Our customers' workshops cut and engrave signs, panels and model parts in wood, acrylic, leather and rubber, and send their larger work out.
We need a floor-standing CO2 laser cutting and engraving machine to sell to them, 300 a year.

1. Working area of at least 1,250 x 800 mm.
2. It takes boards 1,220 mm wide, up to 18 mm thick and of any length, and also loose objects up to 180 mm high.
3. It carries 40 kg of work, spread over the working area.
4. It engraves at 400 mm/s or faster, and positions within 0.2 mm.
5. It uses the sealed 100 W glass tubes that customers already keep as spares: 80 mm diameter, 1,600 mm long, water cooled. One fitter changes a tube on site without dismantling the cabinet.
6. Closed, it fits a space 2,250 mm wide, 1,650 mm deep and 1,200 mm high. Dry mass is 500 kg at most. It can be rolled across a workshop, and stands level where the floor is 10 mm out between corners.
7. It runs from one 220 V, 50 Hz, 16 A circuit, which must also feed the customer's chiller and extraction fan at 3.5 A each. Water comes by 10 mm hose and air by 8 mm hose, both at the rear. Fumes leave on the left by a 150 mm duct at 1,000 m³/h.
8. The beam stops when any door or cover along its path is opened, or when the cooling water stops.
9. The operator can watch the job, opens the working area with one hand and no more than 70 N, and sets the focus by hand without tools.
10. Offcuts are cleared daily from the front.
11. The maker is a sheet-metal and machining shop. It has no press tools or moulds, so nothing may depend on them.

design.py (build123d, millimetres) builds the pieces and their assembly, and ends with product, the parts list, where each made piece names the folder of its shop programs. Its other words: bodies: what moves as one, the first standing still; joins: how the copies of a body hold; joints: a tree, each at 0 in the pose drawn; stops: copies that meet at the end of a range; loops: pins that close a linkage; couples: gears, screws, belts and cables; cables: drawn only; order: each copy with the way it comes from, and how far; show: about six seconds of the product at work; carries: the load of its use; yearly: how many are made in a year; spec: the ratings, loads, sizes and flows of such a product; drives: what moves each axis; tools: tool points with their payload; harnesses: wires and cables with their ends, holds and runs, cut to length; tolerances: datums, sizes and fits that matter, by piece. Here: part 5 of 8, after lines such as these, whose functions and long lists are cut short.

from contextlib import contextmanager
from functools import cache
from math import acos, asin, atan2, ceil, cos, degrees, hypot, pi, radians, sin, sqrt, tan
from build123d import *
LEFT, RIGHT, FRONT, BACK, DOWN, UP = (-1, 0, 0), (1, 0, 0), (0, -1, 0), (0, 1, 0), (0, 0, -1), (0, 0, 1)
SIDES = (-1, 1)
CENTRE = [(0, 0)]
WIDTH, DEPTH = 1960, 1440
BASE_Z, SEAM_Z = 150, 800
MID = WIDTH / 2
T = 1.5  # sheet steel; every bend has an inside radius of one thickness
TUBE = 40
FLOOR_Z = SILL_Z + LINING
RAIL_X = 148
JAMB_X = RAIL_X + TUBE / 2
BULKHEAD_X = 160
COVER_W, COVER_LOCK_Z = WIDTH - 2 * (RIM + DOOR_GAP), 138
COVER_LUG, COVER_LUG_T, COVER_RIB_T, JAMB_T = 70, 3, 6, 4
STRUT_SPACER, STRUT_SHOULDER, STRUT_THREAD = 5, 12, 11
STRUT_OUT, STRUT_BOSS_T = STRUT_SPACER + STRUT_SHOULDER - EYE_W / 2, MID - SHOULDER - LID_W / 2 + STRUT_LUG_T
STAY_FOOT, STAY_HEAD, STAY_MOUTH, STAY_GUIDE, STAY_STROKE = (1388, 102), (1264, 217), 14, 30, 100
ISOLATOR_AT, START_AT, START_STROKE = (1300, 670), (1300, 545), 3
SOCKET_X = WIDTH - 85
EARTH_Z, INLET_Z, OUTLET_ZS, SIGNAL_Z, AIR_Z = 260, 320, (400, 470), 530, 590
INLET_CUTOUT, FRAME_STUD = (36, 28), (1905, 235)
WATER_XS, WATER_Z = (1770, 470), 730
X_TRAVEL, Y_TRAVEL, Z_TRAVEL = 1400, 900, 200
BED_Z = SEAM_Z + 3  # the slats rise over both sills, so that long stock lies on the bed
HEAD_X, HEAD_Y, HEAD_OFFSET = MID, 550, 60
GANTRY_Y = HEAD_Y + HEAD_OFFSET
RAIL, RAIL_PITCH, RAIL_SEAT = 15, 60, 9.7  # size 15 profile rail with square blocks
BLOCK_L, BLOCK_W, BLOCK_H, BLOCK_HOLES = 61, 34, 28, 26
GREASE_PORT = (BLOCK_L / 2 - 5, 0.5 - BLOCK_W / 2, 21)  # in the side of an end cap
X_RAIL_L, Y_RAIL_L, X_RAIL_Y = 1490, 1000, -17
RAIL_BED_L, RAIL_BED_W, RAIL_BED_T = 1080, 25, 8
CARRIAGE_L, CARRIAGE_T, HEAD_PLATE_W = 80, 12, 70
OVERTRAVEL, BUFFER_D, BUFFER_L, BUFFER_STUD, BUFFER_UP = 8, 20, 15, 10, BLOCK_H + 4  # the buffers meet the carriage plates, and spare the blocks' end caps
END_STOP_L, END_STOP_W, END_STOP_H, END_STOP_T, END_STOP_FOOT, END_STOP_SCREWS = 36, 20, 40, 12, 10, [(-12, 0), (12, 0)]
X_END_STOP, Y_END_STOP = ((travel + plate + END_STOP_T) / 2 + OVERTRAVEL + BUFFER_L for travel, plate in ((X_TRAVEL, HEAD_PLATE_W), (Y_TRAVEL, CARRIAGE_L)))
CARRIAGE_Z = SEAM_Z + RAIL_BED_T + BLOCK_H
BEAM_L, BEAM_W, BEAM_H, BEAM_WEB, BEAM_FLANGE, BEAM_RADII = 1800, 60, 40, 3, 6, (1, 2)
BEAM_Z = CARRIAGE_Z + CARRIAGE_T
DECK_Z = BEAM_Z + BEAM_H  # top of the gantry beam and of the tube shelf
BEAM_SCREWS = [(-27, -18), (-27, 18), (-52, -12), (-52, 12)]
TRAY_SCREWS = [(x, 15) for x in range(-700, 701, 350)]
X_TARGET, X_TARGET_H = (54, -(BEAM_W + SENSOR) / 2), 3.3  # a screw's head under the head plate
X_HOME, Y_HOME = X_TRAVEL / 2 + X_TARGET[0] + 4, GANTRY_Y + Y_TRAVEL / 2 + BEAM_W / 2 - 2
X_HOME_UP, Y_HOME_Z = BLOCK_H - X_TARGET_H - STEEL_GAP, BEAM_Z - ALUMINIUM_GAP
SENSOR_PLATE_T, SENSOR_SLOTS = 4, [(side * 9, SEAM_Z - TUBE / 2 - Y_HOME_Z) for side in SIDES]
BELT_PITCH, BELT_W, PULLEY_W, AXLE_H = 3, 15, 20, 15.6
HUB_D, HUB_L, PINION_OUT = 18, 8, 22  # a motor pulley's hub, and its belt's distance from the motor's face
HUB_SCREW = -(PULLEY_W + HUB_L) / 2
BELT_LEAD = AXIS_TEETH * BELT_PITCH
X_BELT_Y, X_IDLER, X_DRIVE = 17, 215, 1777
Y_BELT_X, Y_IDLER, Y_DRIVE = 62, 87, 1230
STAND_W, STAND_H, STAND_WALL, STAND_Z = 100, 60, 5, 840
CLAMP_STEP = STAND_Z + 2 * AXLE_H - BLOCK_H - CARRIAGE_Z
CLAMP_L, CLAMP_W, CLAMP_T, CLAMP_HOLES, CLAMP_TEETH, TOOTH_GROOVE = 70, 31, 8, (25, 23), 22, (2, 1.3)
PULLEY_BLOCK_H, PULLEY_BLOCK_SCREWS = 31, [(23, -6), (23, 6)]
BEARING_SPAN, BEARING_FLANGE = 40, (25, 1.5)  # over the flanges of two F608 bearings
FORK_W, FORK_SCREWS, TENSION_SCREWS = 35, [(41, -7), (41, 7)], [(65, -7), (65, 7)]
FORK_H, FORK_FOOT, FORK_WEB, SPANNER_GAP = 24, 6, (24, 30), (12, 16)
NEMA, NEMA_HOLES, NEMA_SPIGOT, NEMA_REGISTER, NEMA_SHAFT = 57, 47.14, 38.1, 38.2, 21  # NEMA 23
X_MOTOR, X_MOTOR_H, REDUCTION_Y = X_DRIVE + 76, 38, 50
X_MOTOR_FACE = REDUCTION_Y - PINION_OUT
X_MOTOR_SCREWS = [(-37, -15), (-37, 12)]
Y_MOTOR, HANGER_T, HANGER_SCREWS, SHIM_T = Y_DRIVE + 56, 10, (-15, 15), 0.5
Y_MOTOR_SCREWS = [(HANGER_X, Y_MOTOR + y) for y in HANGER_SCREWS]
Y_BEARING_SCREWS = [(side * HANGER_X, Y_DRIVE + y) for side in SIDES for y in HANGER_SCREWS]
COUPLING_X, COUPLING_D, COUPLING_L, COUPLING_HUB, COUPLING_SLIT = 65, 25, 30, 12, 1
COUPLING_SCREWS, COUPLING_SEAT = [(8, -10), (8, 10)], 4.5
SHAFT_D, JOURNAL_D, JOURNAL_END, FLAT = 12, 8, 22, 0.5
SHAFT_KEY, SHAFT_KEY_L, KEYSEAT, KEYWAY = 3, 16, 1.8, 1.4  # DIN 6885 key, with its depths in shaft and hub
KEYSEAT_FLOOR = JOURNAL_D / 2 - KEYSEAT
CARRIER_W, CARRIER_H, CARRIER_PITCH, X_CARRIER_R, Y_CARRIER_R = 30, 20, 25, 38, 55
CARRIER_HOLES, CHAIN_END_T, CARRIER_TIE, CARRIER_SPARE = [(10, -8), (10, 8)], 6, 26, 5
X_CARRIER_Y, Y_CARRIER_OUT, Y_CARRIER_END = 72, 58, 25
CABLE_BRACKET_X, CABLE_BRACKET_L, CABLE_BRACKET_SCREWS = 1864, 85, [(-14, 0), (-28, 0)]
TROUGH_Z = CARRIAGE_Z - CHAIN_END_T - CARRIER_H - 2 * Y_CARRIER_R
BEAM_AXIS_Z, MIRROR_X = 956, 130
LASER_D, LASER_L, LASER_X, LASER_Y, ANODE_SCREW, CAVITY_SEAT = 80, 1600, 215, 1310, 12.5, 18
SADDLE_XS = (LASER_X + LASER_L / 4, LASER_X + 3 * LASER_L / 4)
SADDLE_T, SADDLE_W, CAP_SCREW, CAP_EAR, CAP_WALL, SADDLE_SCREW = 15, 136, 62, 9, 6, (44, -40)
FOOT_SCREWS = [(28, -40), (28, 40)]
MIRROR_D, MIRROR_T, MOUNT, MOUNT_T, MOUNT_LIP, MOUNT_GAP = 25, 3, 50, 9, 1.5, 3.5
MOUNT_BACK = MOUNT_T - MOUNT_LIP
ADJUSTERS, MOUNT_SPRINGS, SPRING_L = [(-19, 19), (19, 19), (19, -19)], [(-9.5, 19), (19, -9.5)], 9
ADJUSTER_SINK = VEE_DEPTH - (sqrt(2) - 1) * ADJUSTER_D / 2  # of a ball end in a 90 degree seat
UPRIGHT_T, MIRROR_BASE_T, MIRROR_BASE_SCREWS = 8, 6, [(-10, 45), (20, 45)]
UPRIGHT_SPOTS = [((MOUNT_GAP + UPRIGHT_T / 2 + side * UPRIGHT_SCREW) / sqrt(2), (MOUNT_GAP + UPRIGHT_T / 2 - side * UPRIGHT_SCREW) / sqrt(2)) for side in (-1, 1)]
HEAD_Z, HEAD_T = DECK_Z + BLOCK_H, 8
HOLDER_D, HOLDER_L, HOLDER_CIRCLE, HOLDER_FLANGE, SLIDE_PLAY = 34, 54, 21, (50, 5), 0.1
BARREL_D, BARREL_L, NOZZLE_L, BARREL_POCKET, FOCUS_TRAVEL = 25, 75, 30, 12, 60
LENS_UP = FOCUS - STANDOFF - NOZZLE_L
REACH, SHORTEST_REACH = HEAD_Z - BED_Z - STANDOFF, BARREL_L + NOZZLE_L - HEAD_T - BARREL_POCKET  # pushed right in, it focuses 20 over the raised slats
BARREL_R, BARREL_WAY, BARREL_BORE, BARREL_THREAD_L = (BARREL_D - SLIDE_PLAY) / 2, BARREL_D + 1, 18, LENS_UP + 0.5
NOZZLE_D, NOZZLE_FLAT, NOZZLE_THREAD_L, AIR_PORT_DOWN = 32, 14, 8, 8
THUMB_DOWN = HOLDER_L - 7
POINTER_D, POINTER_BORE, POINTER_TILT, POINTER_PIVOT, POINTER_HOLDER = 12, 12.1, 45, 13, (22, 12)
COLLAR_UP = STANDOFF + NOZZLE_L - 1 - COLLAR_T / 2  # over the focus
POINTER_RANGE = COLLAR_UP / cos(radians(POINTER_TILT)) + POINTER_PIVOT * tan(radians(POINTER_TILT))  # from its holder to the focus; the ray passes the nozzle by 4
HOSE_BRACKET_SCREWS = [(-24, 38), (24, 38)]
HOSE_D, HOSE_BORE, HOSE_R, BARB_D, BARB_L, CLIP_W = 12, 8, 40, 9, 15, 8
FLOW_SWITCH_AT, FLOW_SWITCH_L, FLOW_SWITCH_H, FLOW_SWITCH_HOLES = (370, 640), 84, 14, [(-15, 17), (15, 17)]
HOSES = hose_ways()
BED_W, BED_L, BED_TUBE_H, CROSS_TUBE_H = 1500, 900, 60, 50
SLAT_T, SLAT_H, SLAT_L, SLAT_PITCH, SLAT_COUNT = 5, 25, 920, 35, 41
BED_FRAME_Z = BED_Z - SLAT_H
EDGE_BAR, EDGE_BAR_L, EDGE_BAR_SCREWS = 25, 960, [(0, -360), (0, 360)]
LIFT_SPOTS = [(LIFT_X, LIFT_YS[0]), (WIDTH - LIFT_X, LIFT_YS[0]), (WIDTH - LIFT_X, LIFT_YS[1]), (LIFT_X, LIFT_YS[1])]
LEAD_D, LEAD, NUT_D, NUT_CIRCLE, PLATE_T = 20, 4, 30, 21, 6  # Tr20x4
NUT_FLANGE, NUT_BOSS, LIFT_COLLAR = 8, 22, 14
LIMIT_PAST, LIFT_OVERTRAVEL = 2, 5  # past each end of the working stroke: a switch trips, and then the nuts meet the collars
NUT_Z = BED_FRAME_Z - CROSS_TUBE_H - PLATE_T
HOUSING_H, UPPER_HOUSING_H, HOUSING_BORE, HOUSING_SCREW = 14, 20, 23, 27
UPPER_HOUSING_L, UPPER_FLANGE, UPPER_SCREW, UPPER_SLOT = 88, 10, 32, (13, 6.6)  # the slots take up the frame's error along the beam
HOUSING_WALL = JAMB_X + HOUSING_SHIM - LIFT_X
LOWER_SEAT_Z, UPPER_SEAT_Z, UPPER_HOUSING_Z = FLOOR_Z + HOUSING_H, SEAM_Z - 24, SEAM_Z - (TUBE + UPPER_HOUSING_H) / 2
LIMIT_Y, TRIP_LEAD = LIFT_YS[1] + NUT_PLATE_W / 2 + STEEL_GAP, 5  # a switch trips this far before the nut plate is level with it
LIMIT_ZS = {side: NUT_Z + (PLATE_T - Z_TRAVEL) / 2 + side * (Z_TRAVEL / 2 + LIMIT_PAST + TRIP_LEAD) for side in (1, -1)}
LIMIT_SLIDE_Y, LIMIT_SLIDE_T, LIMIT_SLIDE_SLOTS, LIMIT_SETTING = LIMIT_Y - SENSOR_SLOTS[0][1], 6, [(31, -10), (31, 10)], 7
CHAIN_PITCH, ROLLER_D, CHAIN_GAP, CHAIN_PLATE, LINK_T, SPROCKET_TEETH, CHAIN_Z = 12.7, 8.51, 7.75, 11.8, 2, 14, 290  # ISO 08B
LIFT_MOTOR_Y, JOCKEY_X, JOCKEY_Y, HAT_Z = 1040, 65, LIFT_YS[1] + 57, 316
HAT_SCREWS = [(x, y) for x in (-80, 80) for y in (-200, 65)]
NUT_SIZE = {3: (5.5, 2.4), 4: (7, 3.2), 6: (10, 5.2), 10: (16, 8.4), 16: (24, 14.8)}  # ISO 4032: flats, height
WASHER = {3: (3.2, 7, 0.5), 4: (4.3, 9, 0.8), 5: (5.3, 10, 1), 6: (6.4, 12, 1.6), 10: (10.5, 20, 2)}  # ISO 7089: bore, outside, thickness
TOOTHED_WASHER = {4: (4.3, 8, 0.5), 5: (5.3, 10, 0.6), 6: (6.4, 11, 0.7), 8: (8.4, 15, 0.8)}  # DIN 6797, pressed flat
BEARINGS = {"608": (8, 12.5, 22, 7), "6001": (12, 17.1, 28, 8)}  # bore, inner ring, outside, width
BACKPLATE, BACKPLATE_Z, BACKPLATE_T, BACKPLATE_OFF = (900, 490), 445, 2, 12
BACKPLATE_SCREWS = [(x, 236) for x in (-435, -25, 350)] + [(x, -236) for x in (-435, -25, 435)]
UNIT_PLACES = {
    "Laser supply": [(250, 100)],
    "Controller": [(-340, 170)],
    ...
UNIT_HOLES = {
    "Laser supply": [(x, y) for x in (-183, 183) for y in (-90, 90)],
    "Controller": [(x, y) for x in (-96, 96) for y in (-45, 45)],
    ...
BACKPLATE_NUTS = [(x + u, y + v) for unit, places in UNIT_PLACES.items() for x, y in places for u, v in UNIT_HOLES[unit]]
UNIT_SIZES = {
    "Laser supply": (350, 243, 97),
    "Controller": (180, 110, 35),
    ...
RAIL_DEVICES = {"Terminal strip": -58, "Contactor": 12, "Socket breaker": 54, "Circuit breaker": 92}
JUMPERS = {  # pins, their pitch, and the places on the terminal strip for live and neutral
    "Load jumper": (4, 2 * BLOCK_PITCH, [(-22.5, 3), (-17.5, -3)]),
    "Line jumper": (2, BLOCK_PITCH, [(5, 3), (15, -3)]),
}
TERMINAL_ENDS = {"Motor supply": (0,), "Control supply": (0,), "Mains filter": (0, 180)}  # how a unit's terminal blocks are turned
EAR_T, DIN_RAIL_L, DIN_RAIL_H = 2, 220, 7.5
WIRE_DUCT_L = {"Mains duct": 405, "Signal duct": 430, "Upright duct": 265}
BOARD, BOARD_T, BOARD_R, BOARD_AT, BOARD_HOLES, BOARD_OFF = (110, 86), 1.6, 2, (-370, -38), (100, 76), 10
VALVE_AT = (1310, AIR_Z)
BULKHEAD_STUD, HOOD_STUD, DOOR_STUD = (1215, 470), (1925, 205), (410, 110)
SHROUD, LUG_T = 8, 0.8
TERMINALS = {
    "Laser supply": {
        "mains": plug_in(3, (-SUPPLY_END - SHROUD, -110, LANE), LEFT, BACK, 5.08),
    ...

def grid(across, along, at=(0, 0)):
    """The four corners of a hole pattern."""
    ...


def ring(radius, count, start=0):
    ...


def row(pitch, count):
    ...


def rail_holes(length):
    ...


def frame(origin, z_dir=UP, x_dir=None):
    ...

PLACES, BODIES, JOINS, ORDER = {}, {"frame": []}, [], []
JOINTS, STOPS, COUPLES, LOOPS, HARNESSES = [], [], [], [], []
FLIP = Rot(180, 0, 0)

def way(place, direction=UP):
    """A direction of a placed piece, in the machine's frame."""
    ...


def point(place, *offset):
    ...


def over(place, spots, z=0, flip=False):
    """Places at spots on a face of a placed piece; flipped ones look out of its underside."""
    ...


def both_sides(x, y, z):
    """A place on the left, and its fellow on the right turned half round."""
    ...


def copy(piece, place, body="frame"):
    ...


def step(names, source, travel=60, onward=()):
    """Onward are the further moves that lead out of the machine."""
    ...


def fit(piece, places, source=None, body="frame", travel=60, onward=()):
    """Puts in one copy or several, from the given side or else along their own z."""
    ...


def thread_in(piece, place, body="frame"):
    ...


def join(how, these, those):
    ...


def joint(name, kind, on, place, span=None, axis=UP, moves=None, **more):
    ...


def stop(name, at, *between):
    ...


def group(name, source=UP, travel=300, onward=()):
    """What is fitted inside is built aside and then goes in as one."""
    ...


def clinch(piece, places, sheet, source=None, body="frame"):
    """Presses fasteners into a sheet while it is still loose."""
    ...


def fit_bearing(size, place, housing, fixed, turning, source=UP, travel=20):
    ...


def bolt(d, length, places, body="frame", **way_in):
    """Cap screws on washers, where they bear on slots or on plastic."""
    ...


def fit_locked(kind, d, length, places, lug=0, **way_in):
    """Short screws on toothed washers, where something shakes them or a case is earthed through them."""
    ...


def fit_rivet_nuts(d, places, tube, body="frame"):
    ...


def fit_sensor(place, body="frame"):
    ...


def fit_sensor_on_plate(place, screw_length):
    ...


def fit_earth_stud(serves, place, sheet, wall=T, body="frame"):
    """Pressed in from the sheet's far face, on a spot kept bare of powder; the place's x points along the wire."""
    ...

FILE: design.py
def fit_lift_screw(number, seat):
    """A screw is built up under the bench press, and goes up through its nut plate as one. Gives its sprocket."""
    body, (x, y, _) = f"lift screw {number}", seat.position
    foot, width = Pos(x, y, LOWER_SEAT_Z), BEARINGS["6001"][3]
    with group(body, DOWN, 100):
        screw, nut = step([copy("Lead screw", foot, body), copy("Lead nut", seat, "bed")], UP)
        for z, source in ((NUT_BOSS + LIFT_OVERTRAVEL + LIFT_COLLAR / 2, UP), (-Z_TRAVEL - NUT_FLANGE - LIFT_OVERTRAVEL - LIFT_COLLAR / 2, DOWN)):
            fit("Lift collar", seat * Pos(0, 0, z) * Rot(0, 0, 90), source, body, 320)
            fit("Set screw M6x6", seat * frame((0, LEAD_D / 2 + 6, z), BACK), body=body, travel=12)
        sprocket = fit_sprocket(x, y, body)
        floating = fit("Bearing 6001", Pos(x, y, UPPER_SEAT_Z), body=body, travel=20)
        with group(f"lower bearing {number}", DOWN, 60):  # a sleeve backs the inner ring through the housing's bore
            locating = fit_bearing("6001", foot * Pos(0, 0, -width), fit("Lower housing", foot), "frame", body)
    join("press", [locating, floating], screw)
    fit("Cap screw M5x16", over(seat, ring(NUT_CIRCLE, 4, 45), -NUT_FLANGE, True), body="bed")
    joint(body, "hinge", "frame", foot)
    COUPLES.append({"follows": body, "drive": "z axis", "ratio": -360 / LEAD, "between": [screw, nut], "unit": True})
    return sprocket

def build_lift():
    # Geared motor and jockey sprockets
    hat = Pos(MID, LIFT_MOTOR_Y, HAT_Z)
    with group("lift drive", UP, 2, [(0, 200, 0), (0, 0, 60), (0, 500, 0)]):
        fit("Lift motor bracket", hat)
        step([copy("Lift motor case", hat * Rot(0, 0, 90) * FLIP), copy("Lift motor shaft", hat * FLIP, "lift motor")], UP)
        fit_locked("Cap screw", 5, 12, over(hat, ring(26, 4, 45), -3, True))
        drive = fit_sprocket(MID, LIFT_MOTOR_Y, "lift motor")
        joint("lift motor", "hinge", "frame", hat)
        for side, body in zip(SIDES, ("left jockey", "right jockey")):
            place = Pos(MID + side * JOCKEY_X, JOCKEY_Y, CHAIN_Z)
            _, jockey = step([copy("Jockey core", place), copy("Jockey sprocket", place, body)], DOWN)
            fit("Cap screw M10x50", over(place, CENTRE, -7, True))
            fit("Washer M10", over(place, CENTRE, HAT_Z - CHAIN_Z))
            fit("Lock nut M10", over(place, CENTRE, HAT_Z + WASHER[10][2] - CHAIN_Z))
            joint(body, "hinge", "frame", place)
            COUPLES.append({"follows": body, "drive": "lift motor", "between": [jockey, drive], "belt": "Lift chain-1", "crossed": True})
    for x, y in HAT_SCREWS:
        fit_locked("Button screw", 6, 10, over(hat, [(x, y)], FLOOR_Z + 3 - HAT_Z), travel=70, onward=[(x, 0, 0), (0, 650, 0)])

    # Bed frame with its four screws
    bed = Pos(MID, HEAD_Y, BED_FRAME_Z)
    with group("bed", travel=750):
        longs = fit("Bed long tube", over(bed, [(0, (TUBE - BED_L) / 2)], -BED_TUBE_H / 2), body="bed")
        crosses = fit("Bed cross tube", over(bed, [(x, 0) for x in row((BED_W - TUBE) / 2, 3)], -CROSS_TUBE_H / 2), body="bed")
        longs += fit("Bed long tube", over(bed, [(0, (BED_L - TUBE) / 2)], -BED_TUBE_H / 2), body="bed")
        join("weld", crosses, longs)
        for carrier, tube in zip(fit("Slat carrier", [bed * Rot(0, 0, turn) * Pos(0, BED_L / 2) for turn in (180, 0)], body="bed"), longs):
            join("weld", carrier, tube)
            join("weld", fit("Slat stop", place_of(carrier), body="bed"), carrier)
        seats = [Pos(x, y, NUT_Z) * Rot(0, 0, 180 * (x > MID)) for x, y in LIFT_SPOTS]
        for plate, (x, _) in zip(fit("Nut plate", seats, DOWN, "bed"), LIFT_SPOTS):
            join("weld", plate, crosses[2 * (x > MID)])
        sprockets = [fit_lift_screw(number, seat) for number, seat in enumerate(seats, 1)]

    # The bed stands on its lower housings, which are then bolted down; the upper ones slide over their bearings
    for x, y in LIFT_SPOTS:
        for side in SIDES:
            fit("Cap screw M6x25", Pos(x, y + side * HOUSING_SCREW, LOWER_SEAT_Z), travel=30, onward=[(0, side * 30, 0), (0, 0, 650)])
        top = Pos(x, y, UPPER_HOUSING_Z) * Rot(0, 0, 180 * (x > MID))
        fit("Upper housing", top)
        fit("Housing shim", top * Pos(HOUSING_WALL, 0, UPPER_HOUSING_H / 2))
        bolt(6, 25, [top * frame((HOUSING_WALL + UPPER_FLANGE, side * UPPER_SCREW, UPPER_HOUSING_H / 2), RIGHT) for side in SIDES], travel=28)

    # Limit switches
    for side, z in LIMIT_ZS.items():
        face = WIDTH - BULKHEAD_X - T - LIMIT_SLIDE_T
        slide = frame((face, LIMIT_SLIDE_Y, z), LEFT, (0, 0, -side))
        clinch("Clinch nut M4", over(slide, LIMIT_SLIDE_SLOTS, -LIMIT_SLIDE_T - T, True), "Right bulkhead-1")
        with group(f"{'upper' if side > 0 else 'lower'} limit", LEFT, 35, [(0, 0, 350)]):
            fit("Limit slide", slide)
            fit_sensor_on_plate(frame((face - SENSOR_PLATE_T, LIMIT_Y, z), LEFT, DOWN), 10)
        fit_locked("Cap screw", 4, 12, over(slide, LIMIT_SLIDE_SLOTS), travel=20)
    chain = thread_in("Lift chain", Pos(MID, HEAD_Y, CHAIN_Z))
    COUPLES.append({"follows": "lift motor", "drive": "lift screw 3", "between": [drive, sprockets[2]], "belt": chain})
    joint("z axis", "slide", "frame", bed, (-Z_TRAVEL - LIFT_OVERTRAVEL, LIFT_OVERTRAVEL), moves="bed")
    stop("z axis", LIFT_OVERTRAVEL, "Lead nut-1", "Lift collar-1")
    stop("z axis", -Z_TRAVEL - LIFT_OVERTRAVEL, "Lead nut-1", "Lift collar-2")

    bars = over(bed, [(side * (BED_W - TUBE) / 2, 0) for side in SIDES], EDGE_BAR / 2)
    for bar, tube in zip(bars, crosses[::2]):
        fit_rivet_nuts(5, over(bar, EDGE_BAR_SCREWS, -EDGE_BAR / 2), tube, "bed")
    fit("Edge bar", bars, body="bed")
    fit_locked("Cap screw", 5, 16, [place for bar in bars for place in over(bar, EDGE_BAR_SCREWS, 2 - EDGE_BAR / 2)], body="bed")
    slats = fit("Slat", [Pos(MID + x, HEAD_Y, BED_Z) for x in row(SLAT_PITCH, SLAT_COUNT)], body="bed")
    join("rests", slats, longs)


def fit_sprocket(x, y, body):
    sprocket = fit("Sprocket", Pos(x, y, CHAIN_Z), DOWN, body, 130)
    fit("Set screw M6x8", frame((x + 14, y, CHAIN_Z + 12), RIGHT), body=body, travel=12)
    return sprocket


def fit_motor_pulley(motor, body):
    """One set screw bears on the shaft's flat, the other a quarter turn on."""
    place = motor * Pos(0, 0, PINION_OUT)
    pulley = fit("Motor pulley", place, body=body)
    fit("Set screw M4x5", [place * frame((JOURNAL_D / 2 - FLAT + 5, 0, HUB_SCREW), RIGHT), place * frame((0, JOURNAL_D / 2 + 5, HUB_SCREW), BACK)], body=body, travel=8)
    return pulley


def fit_key(place, body):
    """Into the keyseat of a shaft that lies along the place's z."""
    fit("Parallel key", place * frame((KEYSEAT_FLOOR, 0, 0), RIGHT, UP), body=body)


def lock_pulley(place, body):
    """The key carries the torque. One set screw bears on it and the other a quarter turn on, so that the pulley can't rock."""
    fit("Set screw M4x4", place * frame((KEYSEAT_FLOOR + SHAFT_KEY + 4, 0, 0), RIGHT), body=body, travel=30)
    fit("Set screw M4x4", place * frame((0, JOURNAL_D / 2 + 4, 0), BACK), body=body, travel=30)


def clamp_hub(coupling, hub, shaft):
    fit("Cap screw M4x12", place_of(coupling) * frame((COUPLING_SEAT, *COUPLING_SCREWS[hub]), RIGHT), body="y shaft", travel=30)
    join("clamp", coupling, shaft)


def fit_drive_end(place, axle, piece, fixed, turning):
    """Pulley block, bearings, drive pulley and shaft; the place's x points away from the belt.

    The shaft goes in with its key and first bearing; the second is pressed home by both its rings at once."""
    block, pulley = fit("Pulley block", place, body=fixed), fit("Drive pulley", axle, UP, turning)
    shoulder = -1 if piece == "Jackshaft" else 1
    near, far = (axle * frame((0, 0, side * (BEARING_SPAN / 2 - BEARINGS["608"][3])), (0, 0, side)) for side in (shoulder, -shoulder))
    with group(f"shaft of {pulley.lower()}", way(near), 80):
        shaft = fit(piece, axle, body=turning)
        first = fit_bearing("608", near, block, fixed, turning, source=DOWN, travel=80)
        fit_key(axle, turning)
    join("press", [first, fit_bearing("608", far, block, fixed, turning, travel=40)], shaft)
    lock_pulley(axle, turning)
    return pulley, shaft


def fit_idler(place, fixed, turning):
    """Idler in its fork, drawn tight by a jack screw that is turned from above; the place's x points away from the belt."""
    axle, head = place * frame((0, 0, AXLE_H), FRONT), place * frame((FORK_WEB[0], 0, AXLE_H), LEFT, BACK)
    with group(turning, travel=60):
        fit("Idler fork", place, body=fixed)
        fit("Washer M5", head, body=fixed)
        fit("Hex screw M5x50", head * Pos(0, 0, WASHER[5][2]), body=fixed)
        fit("Tension block", place * Pos(TENSION_SCREWS[0][0], 0), way(place, RIGHT), fixed)
        _, pulley = step([copy("Idler core", axle, fixed), copy("Idler pulley", axle, turning)], UP)
        fit("Cap screw M5x35", over(axle, CENTRE, FORK_W / 2), body=fixed)
    for seat, side in zip(over(place, FORK_SCREWS, FORK_FOOT), (FRONT, BACK)):  # the washers slide in under the jack screw
        fit("Washer M5", seat, UP, fixed, 3, [tuple(Vector(way(place, side)) * 2), (0, 0, 60)])
    fit("Cap screw M5x16", over(place, FORK_SCREWS, FORK_FOOT + WASHER[5][2]), body=fixed)
    fit("Cap screw M5x30", over(place, TENSION_SCREWS, FORK_H), body=fixed)
    joint(turning, "hinge", fixed, axle)
    return pulley


def fit_guide(axis, place, length, end_stop, fixed, moving):
    """A rail, its block, and a stop with a rubber buffer beyond each end."""
    fit(f"{axis} rail", place, body=fixed)
    fit("Cap screw M4x16", over(place, [(x, 0) for x in rail_holes(length)], RAIL_SEAT), body=fixed)
    fit(f"{axis} rail block", place, way(place, LEFT), moving, length / 2 + BLOCK_L)
    fit("Grease nipple", place * frame(GREASE_PORT, FRONT, RIGHT), body=moving, travel=15)
    for turn in (0, 180):
        end = place * Rot(0, 0, turn) * Pos(end_stop, 0)
        fit("End stop", end, body=fixed)
        fit("Cap screw M4x16", over(end, END_STOP_SCREWS, END_STOP_FOOT), body=fixed)
        fit("Rail buffer", end * frame((-END_STOP_T / 2, 0, BUFFER_UP), LEFT), body=fixed)


def build_y_axis():
    for x in (RAIL_X, WIDTH - RAIL_X):
        fit_guide("Y", Pos(x, GANTRY_Y, SEAM_Z + RAIL_BED_T) * Rot(0, 0, 90), Y_RAIL_L, Y_END_STOP, "frame", "gantry")
    joint("y axis", "slide", "frame", Pos(RAIL_X, GANTRY_Y, CARRIAGE_Z), (-Y_TRAVEL / 2, Y_TRAVEL / 2), BACK, "gantry")

    # Motor and 3:1 belt reduction under the shelf; the motor's plate slides back to tension the belt
    motor, wheel = frame((MID + PINION_OUT, Y_MOTOR, STAND_Z + AXLE_H), LEFT, FRONT), frame((MID, Y_DRIVE, STAND_Z + AXLE_H), LEFT, FRONT)
    with group("y motor", FRONT, 160):
        step([copy("Y motor case", motor), copy("Y motor shaft", motor, "y motor")], RIGHT)
        small = fit_motor_pulley(motor, "y motor")
        fit("Y motor plate", motor)
        fit("Cap screw M5x12", over(motor, grid(NEMA_HOLES, NEMA_HOLES), -5, True), travel=100)
    fit("Washer M5", over(Pos(MID, 0), Y_MOTOR_SCREWS, DECK_Z))
    fit("Hex screw M5x12", over(Pos(MID, 0), Y_MOTOR_SCREWS, DECK_Z + WASHER[5][2]))
    with group("y countershaft", FRONT, 120):
        shaft = fit("Countershaft", wheel, body="y shaft")
        fit_key(wheel, "y shaft")
        large = fit("Reduction pulley", wheel, body="y shaft", travel=80)
        lock_pulley(wheel, "y shaft")
        for side, name in zip(SIDES, ("left", "right")):
            outward = frame(point(wheel), (side, 0, 0), (0, side, 0))
            fit("Shim ring", outward * Pos(0, 0, PULLEY_W / 2), body="y shaft")
            with group(f"{name} y bearing", way(outward), 60):
                plate = fit("Y bearing plate", outward * Pos(0, 0, PINION_OUT - HANGER_T))
                join("press", fit_bearing("608", outward * Pos(0, 0, PULLEY_W / 2 + SHIM_T + BEARINGS["608"][3]) * FLIP, plate, "frame", "y shaft"), shaft)
        couplings = fit("Shaft coupling", [frame((MID + side * COUPLING_X, Y_DRIVE, STAND_Z + AXLE_H), (side, 0, 0), FRONT) for side in SIDES], body="y shaft")
        for coupling in couplings:
            clamp_hub(coupling, 0, shaft)
    fit_locked("Cap screw", 5, 12, over(Pos(MID, 0), Y_BEARING_SCREWS, DECK_Z))
    reduction = thread_in("Y reduction belt", Pos(point(wheel)) * Rot(0, 0, 90))  # endless: it is hung on the countershaft before that goes in
    joint("y shaft", "hinge", "frame", wheel, axis=DOWN)
    joint("y motor", "hinge", "frame", motor, axis=DOWN)

    for side, name, coupling, plate in zip(SIDES, ("left", "right"), couplings, both_sides(RAIL_X, GANTRY_Y, CARRIAGE_Z)):
        x = MID + side * (MID - Y_BELT_X)
        end = Pos(x, Y_DRIVE, STAND_Z) * Rot(0, 0, 90)
        with group(f"{name} y drive", (side, 0, 0), 14, [(0, -120, 0)]):
            pulley, cross_shaft = fit_drive_end(end, frame((x, Y_DRIVE, STAND_Z + AXLE_H), (-side, 0, 0), FRONT), "Cross shaft", "frame", "y shaft")
        fit("Cap screw M5x40", over(end, PULLEY_BLOCK_SCREWS, PULLEY_BLOCK_H))
        clamp_hub(coupling, 1, cross_shaft)  # with this hub slack, one end of the gantry is moved until it is square
        idler = fit_idler(Pos(x, Y_IDLER, STAND_Z) * Rot(0, 0, -90), "frame", f"{name} y idler")
        fit("Y carriage plate", plate, body="gantry")
        fit("Cap screw M4x12", over(plate, grid(BLOCK_HOLES, BLOCK_HOLES), CARRIAGE_T - 4.5), body="gantry")
        belt = thread_in("Y belt", end * Pos(0, 0, AXLE_H))
        place = Pos(x, GANTRY_Y, CARRIAGE_Z + CLAMP_STEP) * Rot(0, 0, 90)
        clamp = fit("Belt clamp", place, UP, "gantry", 4, [(side * 50, 0, 0)])
        fit("Cap screw M4x16", over(place, grid(*CLAMP_HOLES), -CLAMP_STEP, True), body="gantry", travel=20)
        COUPLES.append({"follows": f"{name} y idler", "drive": "y shaft", "between": [idler, pulley], "belt": belt})
    COUPLES.append({"follows": "y shaft", "drive": "y axis", "ratio": 360 / BELT_LEAD, "between": [pulley, clamp], "belt": belt})
    COUPLES.append({"follows": "y motor", "drive": "y shaft", "between": [small, large], "belt": reduction})

    fit_sensor_on_plate(frame((WIDTH - JAMB_X - SENSOR_PLATE_T, Y_HOME, Y_HOME_Z), LEFT, FRONT), 16)  # the gantry beam trips it


def fit_mirror(place, body):
    """Two springs hold the mirror's plate on three locked adjusters; the place's z points out of the mirror's back."""
    with group(f"mirror {len(PLACES.get('Mirror', [])) + 1}", way(place), 40):
        fit("Mirror plate", place, body=body)
        fit("Mirror", place, body=body)
        fit("Mirror ring", place * Pos(0, 0, MIRROR_T), body=body)
        for spot, sink in zip(ADJUSTERS, (ADJUSTER_SINK, ADJUSTER_SINK, 0)):
            fit("Adjuster locknut", over(place, [spot], MOUNT_BACK), body=body)
            fit("Mirror adjuster", over(place, [spot], -MOUNT_GAP - sink), body=body)
    fit("Mirror spring", over(place, MOUNT_SPRINGS, MOUNT_BACK), body=body)
    fit("Cap screw M3x25", over(place, MOUNT_SPRINGS, MOUNT_BACK + SPRING_L), body=body)


def fit_mirror_stand(name, place, body):
    """Turns the beam between the place's +x and +y."""
    face = place * frame((0, 0, BEAM_AXIS_Z - DECK_Z), (-1, -1, 0), (1, -1, 0))
    with group(name, travel=100):
        fit("Mirror base", place, body=body)
        fit("Mirror upright", face * Pos(0, 0, -MOUNT_GAP), UP, body)
        fit("Countersunk screw M4x12", over(place, UPRIGHT_SPOTS, 0, True), body=body)
        fit_mirror(face, body)
    bolt(5, 16, over(place, MIRROR_BASE_SCREWS, MIRROR_BASE_T), body)


def build_gantry():
    deck, back = Pos(MID, GANTRY_Y, DECK_Z), Pos(CABLE_BRACKET_X, GANTRY_Y + BEAM_W / 2, BEAM_Z + BEAM_H / 2)
    end = Pos(X_DRIVE, GANTRY_Y + X_BELT_Y, DECK_Z)
    axle = end * frame((0, 0, AXLE_H), BACK, LEFT)
    wheel = axle * Pos(0, 0, REDUCTION_Y - X_BELT_Y)
    bracket = Pos(X_MOTOR, GANTRY_Y, DECK_Z)
    motor = bracket * frame((0, X_MOTOR_FACE, X_MOTOR_H), BACK, RIGHT)
    with group("gantry"):
        fit_rivet_nuts(4, [back * frame((x, 0, z), BACK) for x, z in CABLE_BRACKET_SCREWS], fit("Gantry beam", deck, body="gantry"), "gantry")
        fit_guide("X", deck * Pos(0, X_RAIL_Y), X_RAIL_L, X_END_STOP, "gantry", "head")
        fit("Chain tray", deck * Pos(0, 0, -BEAM_H), DOWN, "gantry")
        fit_locked("Button screw", 4, 8, over(deck, TRAY_SCREWS, -BEAM_H - T, True), body="gantry")
        fit_sensor(deck * frame((X_HOME, -BEAM_W / 2, X_HOME_UP), FRONT, RIGHT), "gantry")
        idler = fit_idler(Pos(X_IDLER, GANTRY_Y + X_BELT_Y, DECK_Z) * Rot(0, 0, 180), "gantry", "x idler")
        with group("x drive", travel=80):
            pulley, _ = fit_drive_end(end, axle, "Jackshaft", "gantry", "x shaft")
            fit("Jackshaft spacer", axle * Pos(0, 0, BEARING_SPAN / 2), body="x shaft")
            fit_key(wheel, "x shaft")
            large = fit("Reduction pulley", wheel, body="x shaft")
            lock_pulley(wheel, "x shaft")
        fit("Cap screw M5x40", over(end, PULLEY_BLOCK_SCREWS, PULLEY_BLOCK_H), body="gantry")
        with group("x motor", travel=80):
            fit("X motor bracket", bracket, body="gantry")
            step([copy("X motor case", motor, "gantry"), copy("X motor shaft", motor, "x motor")], FRONT, 100)
            fit("Cap screw M4x12", over(motor, grid(NEMA_HOLES, NEMA_HOLES), -5, True), body="gantry", travel=80)
            fit("Nut M4", over(motor, grid(NEMA_HOLES, NEMA_HOLES), 3), body="gantry")
            small = fit_motor_pulley(motor, "x motor")
        bolt(5, 12, over(bracket, X_MOTOR_SCREWS, 3), "gantry")
        reduction = thread_in("Reduction belt", Pos(point(wheel)), "gantry")  # endless: it is slipped on with the motor slid in
        belt = thread_in("X belt", Pos(point(axle)), "gantry")
    for plate in both_sides(RAIL_X, GANTRY_Y, CARRIAGE_Z):
        fit("Cap screw M5x20", over(plate, BEAM_SCREWS, 0, True), body="gantry", travel=25)
    joint("x axis", "slide", "gantry", Pos(HEAD_X, GANTRY_Y + X_RAIL_Y, HEAD_Z), (-X_TRAVEL / 2, X_TRAVEL / 2), RIGHT, "head")
    joint("x shaft", "hinge", "gantry", axle)
    joint("x motor", "hinge", "gantry", motor)

    # Head carriage and drag chains
    plate = Pos(HEAD_X, GANTRY_Y, HEAD_Z)
    fit("Head plate", plate, body="head")
    fit("Button screw M6x8", over(plate, [X_TARGET], flip=True), body="head", travel=15)
    fit("Cap screw M4x12", over(plate, grid(BLOCK_HOLES, BLOCK_HOLES, (0, X_RAIL_Y)), HEAD_T), body="head")
    clamp = fit("Belt clamp", plate * Pos(0, X_BELT_Y) * FLIP, DOWN, "head", 4, [(0, 60, 0)])
    fit("Cap screw M4x16", over(plate, grid(*CLAMP_HOLES, (0, X_BELT_Y)), HEAD_T), body="head")
    fit("Chain bracket", plate * Pos(0, 0, HEAD_T), body="head")
    fit_locked("Button screw", 4, 8, over(plate, HOSE_BRACKET_SCREWS, HEAD_T + 2), body="head")
    COUPLES.extend([
        {"follows": "x shaft", "drive": "x axis", "ratio": 360 / BELT_LEAD, "between": [pulley, clamp], "belt": belt},
        {"follows": "x idler", "drive": "x shaft", "between": [idler, pulley], "belt": belt},
        {"follows": "x motor", "drive": "x shaft", "between": [small, large], "belt": reduction},
    ])
    x_chain = Pos(MID - 10, GANTRY_Y + X_CARRIER_Y, BEAM_Z)
    y_chain = Pos(WIDTH - RAIL_X + Y_CARRIER_OUT, GANTRY_Y + Y_CARRIER_END, TROUGH_Z) * Rot(0, 0, 90)
    for axis, place, radius, fixed, moving, screw, grip in (
        ("X", x_chain, X_CARRIER_R, "gantry", "head", "Button screw M4x8", 2),
        ("Y", y_chain, Y_CARRIER_R, "frame", "gantry", "Cap screw M4x16", CARRIAGE_T),
    ):
        top = place * Pos(0, 0, 2 * radius + CARRIER_H)
        ORDER.append({"put": [copy(f"{axis} drag chain", place, fixed), copy(f"{axis} chain end", top, moving)], "in_place": "threaded"})
        fit("Button screw M4x8", over(place, CARRIER_HOLES, 2), UP, fixed, 30, [(0, 80, 0), (0, 0, 250)])
        fit(screw, over(top, CARRIER_HOLES, CHAIN_END_T + grip), UP, moving, 20, [(0, 80, 0), (0, 0, 100)])
    fit("Nut M4", over(x_chain, CARRIER_HOLES, -T, True), body="gantry", travel=15)
    from_above = {"body": "gantry", "onward": [(0, 0, 150)]}
    fit("Cable bracket", back, BACK, **from_above)
    fit_locked("Cap screw", 4, 12, [back * frame((x, 2, z), BACK) for x, z in CABLE_BRACKET_SCREWS], **from_above)


def build_optics():
    fit_mirror_stand("first mirror stand", Pos(MIRROR_X, LASER_Y, DECK_Z) * Rot(0, 0, -90), "frame")
    fit_mirror_stand("second mirror stand", Pos(MIRROR_X, HEAD_Y, DECK_Z), "gantry")

    # Head: third mirror, pointer, lens barrel and nozzle
    head, screws = Pos(HEAD_X, HEAD_Y, HEAD_Z), ring(HOLDER_CIRCLE, 3)
    barrel, focus = head * Pos(0, 0, NOZZLE_L - REACH), Pos(HEAD_X, HEAD_Y, BED_Z)
    collar, aim = focus * Pos(0, 0, COLLAR_UP), focus * Rot(0, -POINTER_TILT, 0) * Pos(0, 0, POINTER_RANGE)
    thumb = head * frame((0, -BARREL_R, -THUMB_DOWN), FRONT)
    with group("lens tube", DOWN, 4, [(0, -100, 0)]):
        fit("Barrel holder", head, body="head")
        with group("lens barrel", DOWN, 100):
            tube = fit("Lens barrel", barrel, body="focus")
            fit("Lens", barrel * Pos(0, 0, LENS_UP), DOWN, "focus")
            fit("Lens ring", barrel * Pos(0, 0, LENS_UP) * FLIP, body="focus")
            fit("Nozzle", barrel, DOWN, "focus")
            fit("Air elbow", barrel * frame((NOZZLE_FLAT, 0, -AIR_PORT_DOWN), RIGHT, (0, -1, 1)), body="focus")
            fit("Pointer collar", collar, DOWN, "focus")
            fit("Pointer holder", aim, FRONT, "focus")
            fit_locked("Cap screw", 4, 30, [aim * frame((-POINTER_PIVOT, -POINTER_HOLDER[0] / 2, 0), FRONT)], body="focus")
            fit("Red pointer", aim * Pos(0, 0, 10), body="focus")
            fit("Set screw M4x5", [place * frame((0, -d / 2 - 5, 0), FRONT) for place, d in ((collar, NOZZLE_D), (aim, POINTER_D))], body="focus")
        thumbscrew = fit("Thumbscrew", thumb, body="focus clamp")
    fit("Cap screw M4x12", over(head, screws[:1], -HOLDER_FLANGE[1], True), body="head", travel=21)
    fit("Head block", head * Pos(0, 0, HEAD_T), body="head")
    fit("Cap screw M4x20", over(head, screws[1:], -HOLDER_FLANGE[1], True), body="head", travel=21, onward=[(-100, 0, 0), (0, 0, 150)])
    fit_mirror(frame((HEAD_X, HEAD_Y, BEAM_AXIS_Z), (1, 0, 1), BACK), "head")
    joint("focus clamp", "screw", "head", thumb, (0, 7 * 360), pitch=0.7, comes_out=True)
    joint("focus", "slide", "head", barrel, (SHORTEST_REACH - REACH, SHORTEST_REACH + FOCUS_TRAVEL - REACH), DOWN, after={"focus clamp": 360, "z axis": -60}, holds_by=[thumbscrew, tube], comes_out=True)

    # The laser tube lies in two rubber-lined saddles, and sponge under the caps holds it down
    saddles, liners = [Pos(x, LASER_Y, BEAM_AXIS_Z) for x in SADDLE_XS], []
    for place, x in zip(saddles, SADDLE_XS):
        fit("Tube foot", Pos(x, LASER_Y, DECK_Z))
        bolt(5, 12, over(Pos(x, LASER_Y, DECK_Z), FOOT_SCREWS, 3))
        saddle = fit("Tube saddle", place)
        bolt(5, 16, [place * frame((SADDLE_T / 2 + 3, side * SADDLE_SCREW[0], SADDLE_SCREW[1]), RIGHT) for side in SIDES])
        liners.append(fit("Tube liner", place * FLIP, UP))
        join("glue", liners[-1], saddle)
    cathode, anode = frame((LASER_X, LASER_Y, BEAM_AXIS_Z), RIGHT, UP), frame((LASER_X + LASER_L, LASER_Y, BEAM_AXIS_Z), LEFT, UP)
    glass, ends = copy("Laser tube", cathode), [copy("Tube end", cathode), copy("Tube end", anode)]
    optics = [copy("Output coupler", cathode), copy("Rear reflector", anode)]
    step([glass, *ends, *optics], UP, 120)
    for end, optic in zip(ends, optics):
        join("glue", end, [glass, optic])
    join("press", fit("Anode cap", anode, RIGHT), ends[1])  # stretched over the collar by hand
    for number, place in enumerate(saddles, 1):
        with group(f"tube cap {number}", travel=80):
            cap = fit("Tube cap", place)
            join("glue", fit("Tube cushion", place, DOWN), cap)
        bolt(4, 20, over(place, [(0, side * CAP_SCREW) for side in SIDES], CAP_EAR))
    join("clamp", liners, glass)


def build_cooling():
    """The water enters at the right union, runs from anode to cathode, and leaves through the flow switch."""
    switch = fit("Flow switch", FLOW_SWITCH, travel=200)
    fit("Button screw M4x8", over(FLOW_SWITCH, FLOW_SWITCH_HOLES, EAR_T), travel=200)
    inlet, outlet = fit("Water union", [rear_face(x, WATER_Z) for x in WATER_XS])
    fit("Panel nut", [rear_face(x, WATER_Z) * Pos(0, 0, -T) * FLIP for x in WATER_XS], travel=40, onward=[(-100, 0, -120), (0, 120, 0)])
    for (name, corners), barbs in zip(HOSES.items(), ((inlet, "Laser tube-1"), ("Laser tube-1", switch), (switch, outlet))):
        hose = thread_in(name, Pos(corners[0]))
        join("press", hose, barbs)  # pushed over the barbs by hand
        for end, beyond in (corners[:2], corners[:-3:-1]):
            along = (Vector(beyond) - Vector(end)).normalized()
            clip = copy("Hose clip", frame(Vector(end) + along * (CLIP_W / 2 + 2), along, UP))
            ORDER.append({"put": [clip], "along": hose})
            join("clamp", clip, hose)


def fit_device(name, fixed, moving, contacts, place, wall, kind, span, onward=()):
    """A 22 mm switch in its panel."""
    pair = step([copy(fixed, place), copy(moving, place, name)], way(place))
    fit(contacts, place * Pos(0, 0, -wall) * FLIP, travel=18, onward=onward)
    joint(name, kind, "frame", place, span, DOWN, holds_by=pair)


def build_electrics():
    clinch("Standoff M5x12", over(PLATE, BACKPLATE_SCREWS, -BACKPLATE_T - BACKPLATE_OFF), "Right bulkhead-1")
    with group("backplate", RIGHT):
        backplate, board = fit("Backplate", PLATE), PLATE * Pos(*BOARD_AT, BOARD_OFF - BACKPLATE_T)
        join("press", fit("Standoff M3x10", over(board, grid(*BOARD_HOLES), -BOARD_OFF)), backplate)
        join("press", fit("Clinch nut M4", over(PLATE, BACKPLATE_NUTS, -BACKPLATE_T, True)), backplate)
        for unit, spots in UNIT_PLACES.items():
            places = over(PLATE, spots)
            cases = [copy(unit, place * Rot(0, 0, 90 * (unit == "Upright duct"))) for place in places]
            step(cases + [copy(f"{unit} terminals", places[0] * Rot(0, 0, turn)) for turn in TERMINAL_ENDS.get(unit, ())], RIGHT)
            seats = [seat for place in places for seat in over(place, UNIT_HOLES[unit], EAR_T)]
            if unit in WIRE_DUCT_L:
                fit("Button screw M4x8", seats, travel=120)
            elif unit == "Stepper driver":  # the upper screws earth the screens of the motors' cables
                fit_locked("Button screw", 4, 8, seats[::2], travel=120)
                fit_locked("Button screw", 4, 8, seats[1::2], LUG_T, travel=120)
            else:
                fit_locked("Button screw", 4, 8, seats, travel=120)
        for device, x in RAIL_DEVICES.items():
            join("snap", fit(device, PLACES["DIN rail"][0] * Pos(x, 0, DIN_RAIL_H)), "DIN rail-1")
        for jumper, (*_, spots) in JUMPERS.items():
            join("press", fit(jumper, over(PLACES["Terminal strip"][0], spots, UNIT_SIZES["Terminal strip"][2])), "Terminal strip-1")  # plugged into spring contacts
        fit("Interlock board", board)
        fit("Cap screw M3x6", over(board, grid(*BOARD_HOLES), BOARD_T))
    fit("Cap screw M5x8", over(PLATE, BACKPLATE_SCREWS), travel=20)
    through_door = [(0, -200, 0), (150, 0, 0)]
    behind_skin = [(-4, 0, 0), (0, -128, 0), (150, 0, 0)]
    fit_device("main switch", "Isolator plate", "Isolator knob", "Isolator body", frame((WIDTH, *ISOLATOR_AT), RIGHT, BACK), T, "hinge", (0, 90), behind_skin)
    fit_earth_stud("base", BAY_WALL * Pos(*BULKHEAD_STUD) * Rot(0, 0, 90), "Right bulkhead-1")

    valve = BAY_WALL * Pos(*VALVE_AT)
    clinch("Clinch nut M4", over(valve, UNIT_HOLES["Air valve"], -T, True), "Right bulkhead-1")
    fit("Air valve", valve, travel=40, onward=[(0, 0, -330), (35, 0, 0), *through_door])
    fit("Button screw M4x8", over(valve, UNIT_HOLES["Air valve"], EAR_T), travel=120, onward=through_door)
    fit_device("start button", "Start collar", "Start button", "Contact block", frame((WIDTH, *START_AT), RIGHT, BACK), T, "slide", (0, START_STROKE), behind_skin)

    # Rear connections
    join("snap", fit("Mains inlet", rear_face(SOCKET_X, INLET_Z)), "Rear skin-1")
    join("snap", fit("Accessory socket", [rear_face(SOCKET_X, z) for z in OUTLET_ZS]), "Rear skin-1")
    for piece, z in (("Signal socket", SIGNAL_Z), ("Air union", AIR_Z)):
        fit(piece, rear_face(SOCKET_X, z))
        fit("Panel nut", rear_face(SOCKET_X, z) * Pos(0, 0, -T) * FLIP, travel=40)
    earth = rear_face(SOCKET_X, EARTH_Z)
    fit_earth_stud("frame", frame((FRAME_STUD[0], DEPTH - T, FRAME_STUD[1]), FRONT, UP), "Rear skin-1")
    clinch("Earth screw", earth * Pos(0, 0, -T), "Rear skin-1", FRONT)
    fit("Toothed washer M6", earth)
    for k in range(2):  # the outer nut is for the workshop's earth lead
        fit("Nut M6", earth * Pos(0, 0, TOOTHED_WASHER[6][2] + k * NUT_SIZE[6][1]))

def fit_cover_stays():
    """A gas spring at each end of the tube cover, rod down."""
    for side, name in zip(SIDES, ("left", "right")):
        foot, head = (frame((MID + side * (COVER_W / 2 - COVER_RIB_T), y, SEAM_Z + z), (-side, 0, 0), BACK) for y, z in (STAY_FOOT, STAY_HEAD))
        stay = frame(point(foot, 0, 0, STRUT_OUT), head.position - foot.position, RIGHT)
        for seat, body in ((foot, "frame"), (head, "tube cover")):
            fit("Strut spacer", seat, None, body, 30, [(0, 0, -300)])
            fit("Pivot washer", seat * Pos(0, 0, STRUT_SPACER), None, body, 30, [(0, 0, -300)])
        step([copy("Cover stay rod", stay, f"{name} stay rod"), copy("Cover stay tube", stay, f"{name} stay tube")], DOWN, 300)
        for seat, body in ((foot, "frame"), (head, "tube cover")):
            fit("Strut pin", seat * Pos(0, 0, STRUT_SPACER), None, body, 30, [(0, 0, -300)])
        joint(f"{name} stay rod", "hinge", "frame", stay, axis=RIGHT)
        joint(f"{name} stay tube", "slide", f"{name} stay rod", stay, (0, STAY_STROKE))
        LOOPS.append({"between": [f"{name} stay tube", "tube cover"], "at": point(head, 0, 0, STRUT_OUT), "axis": RIGHT})
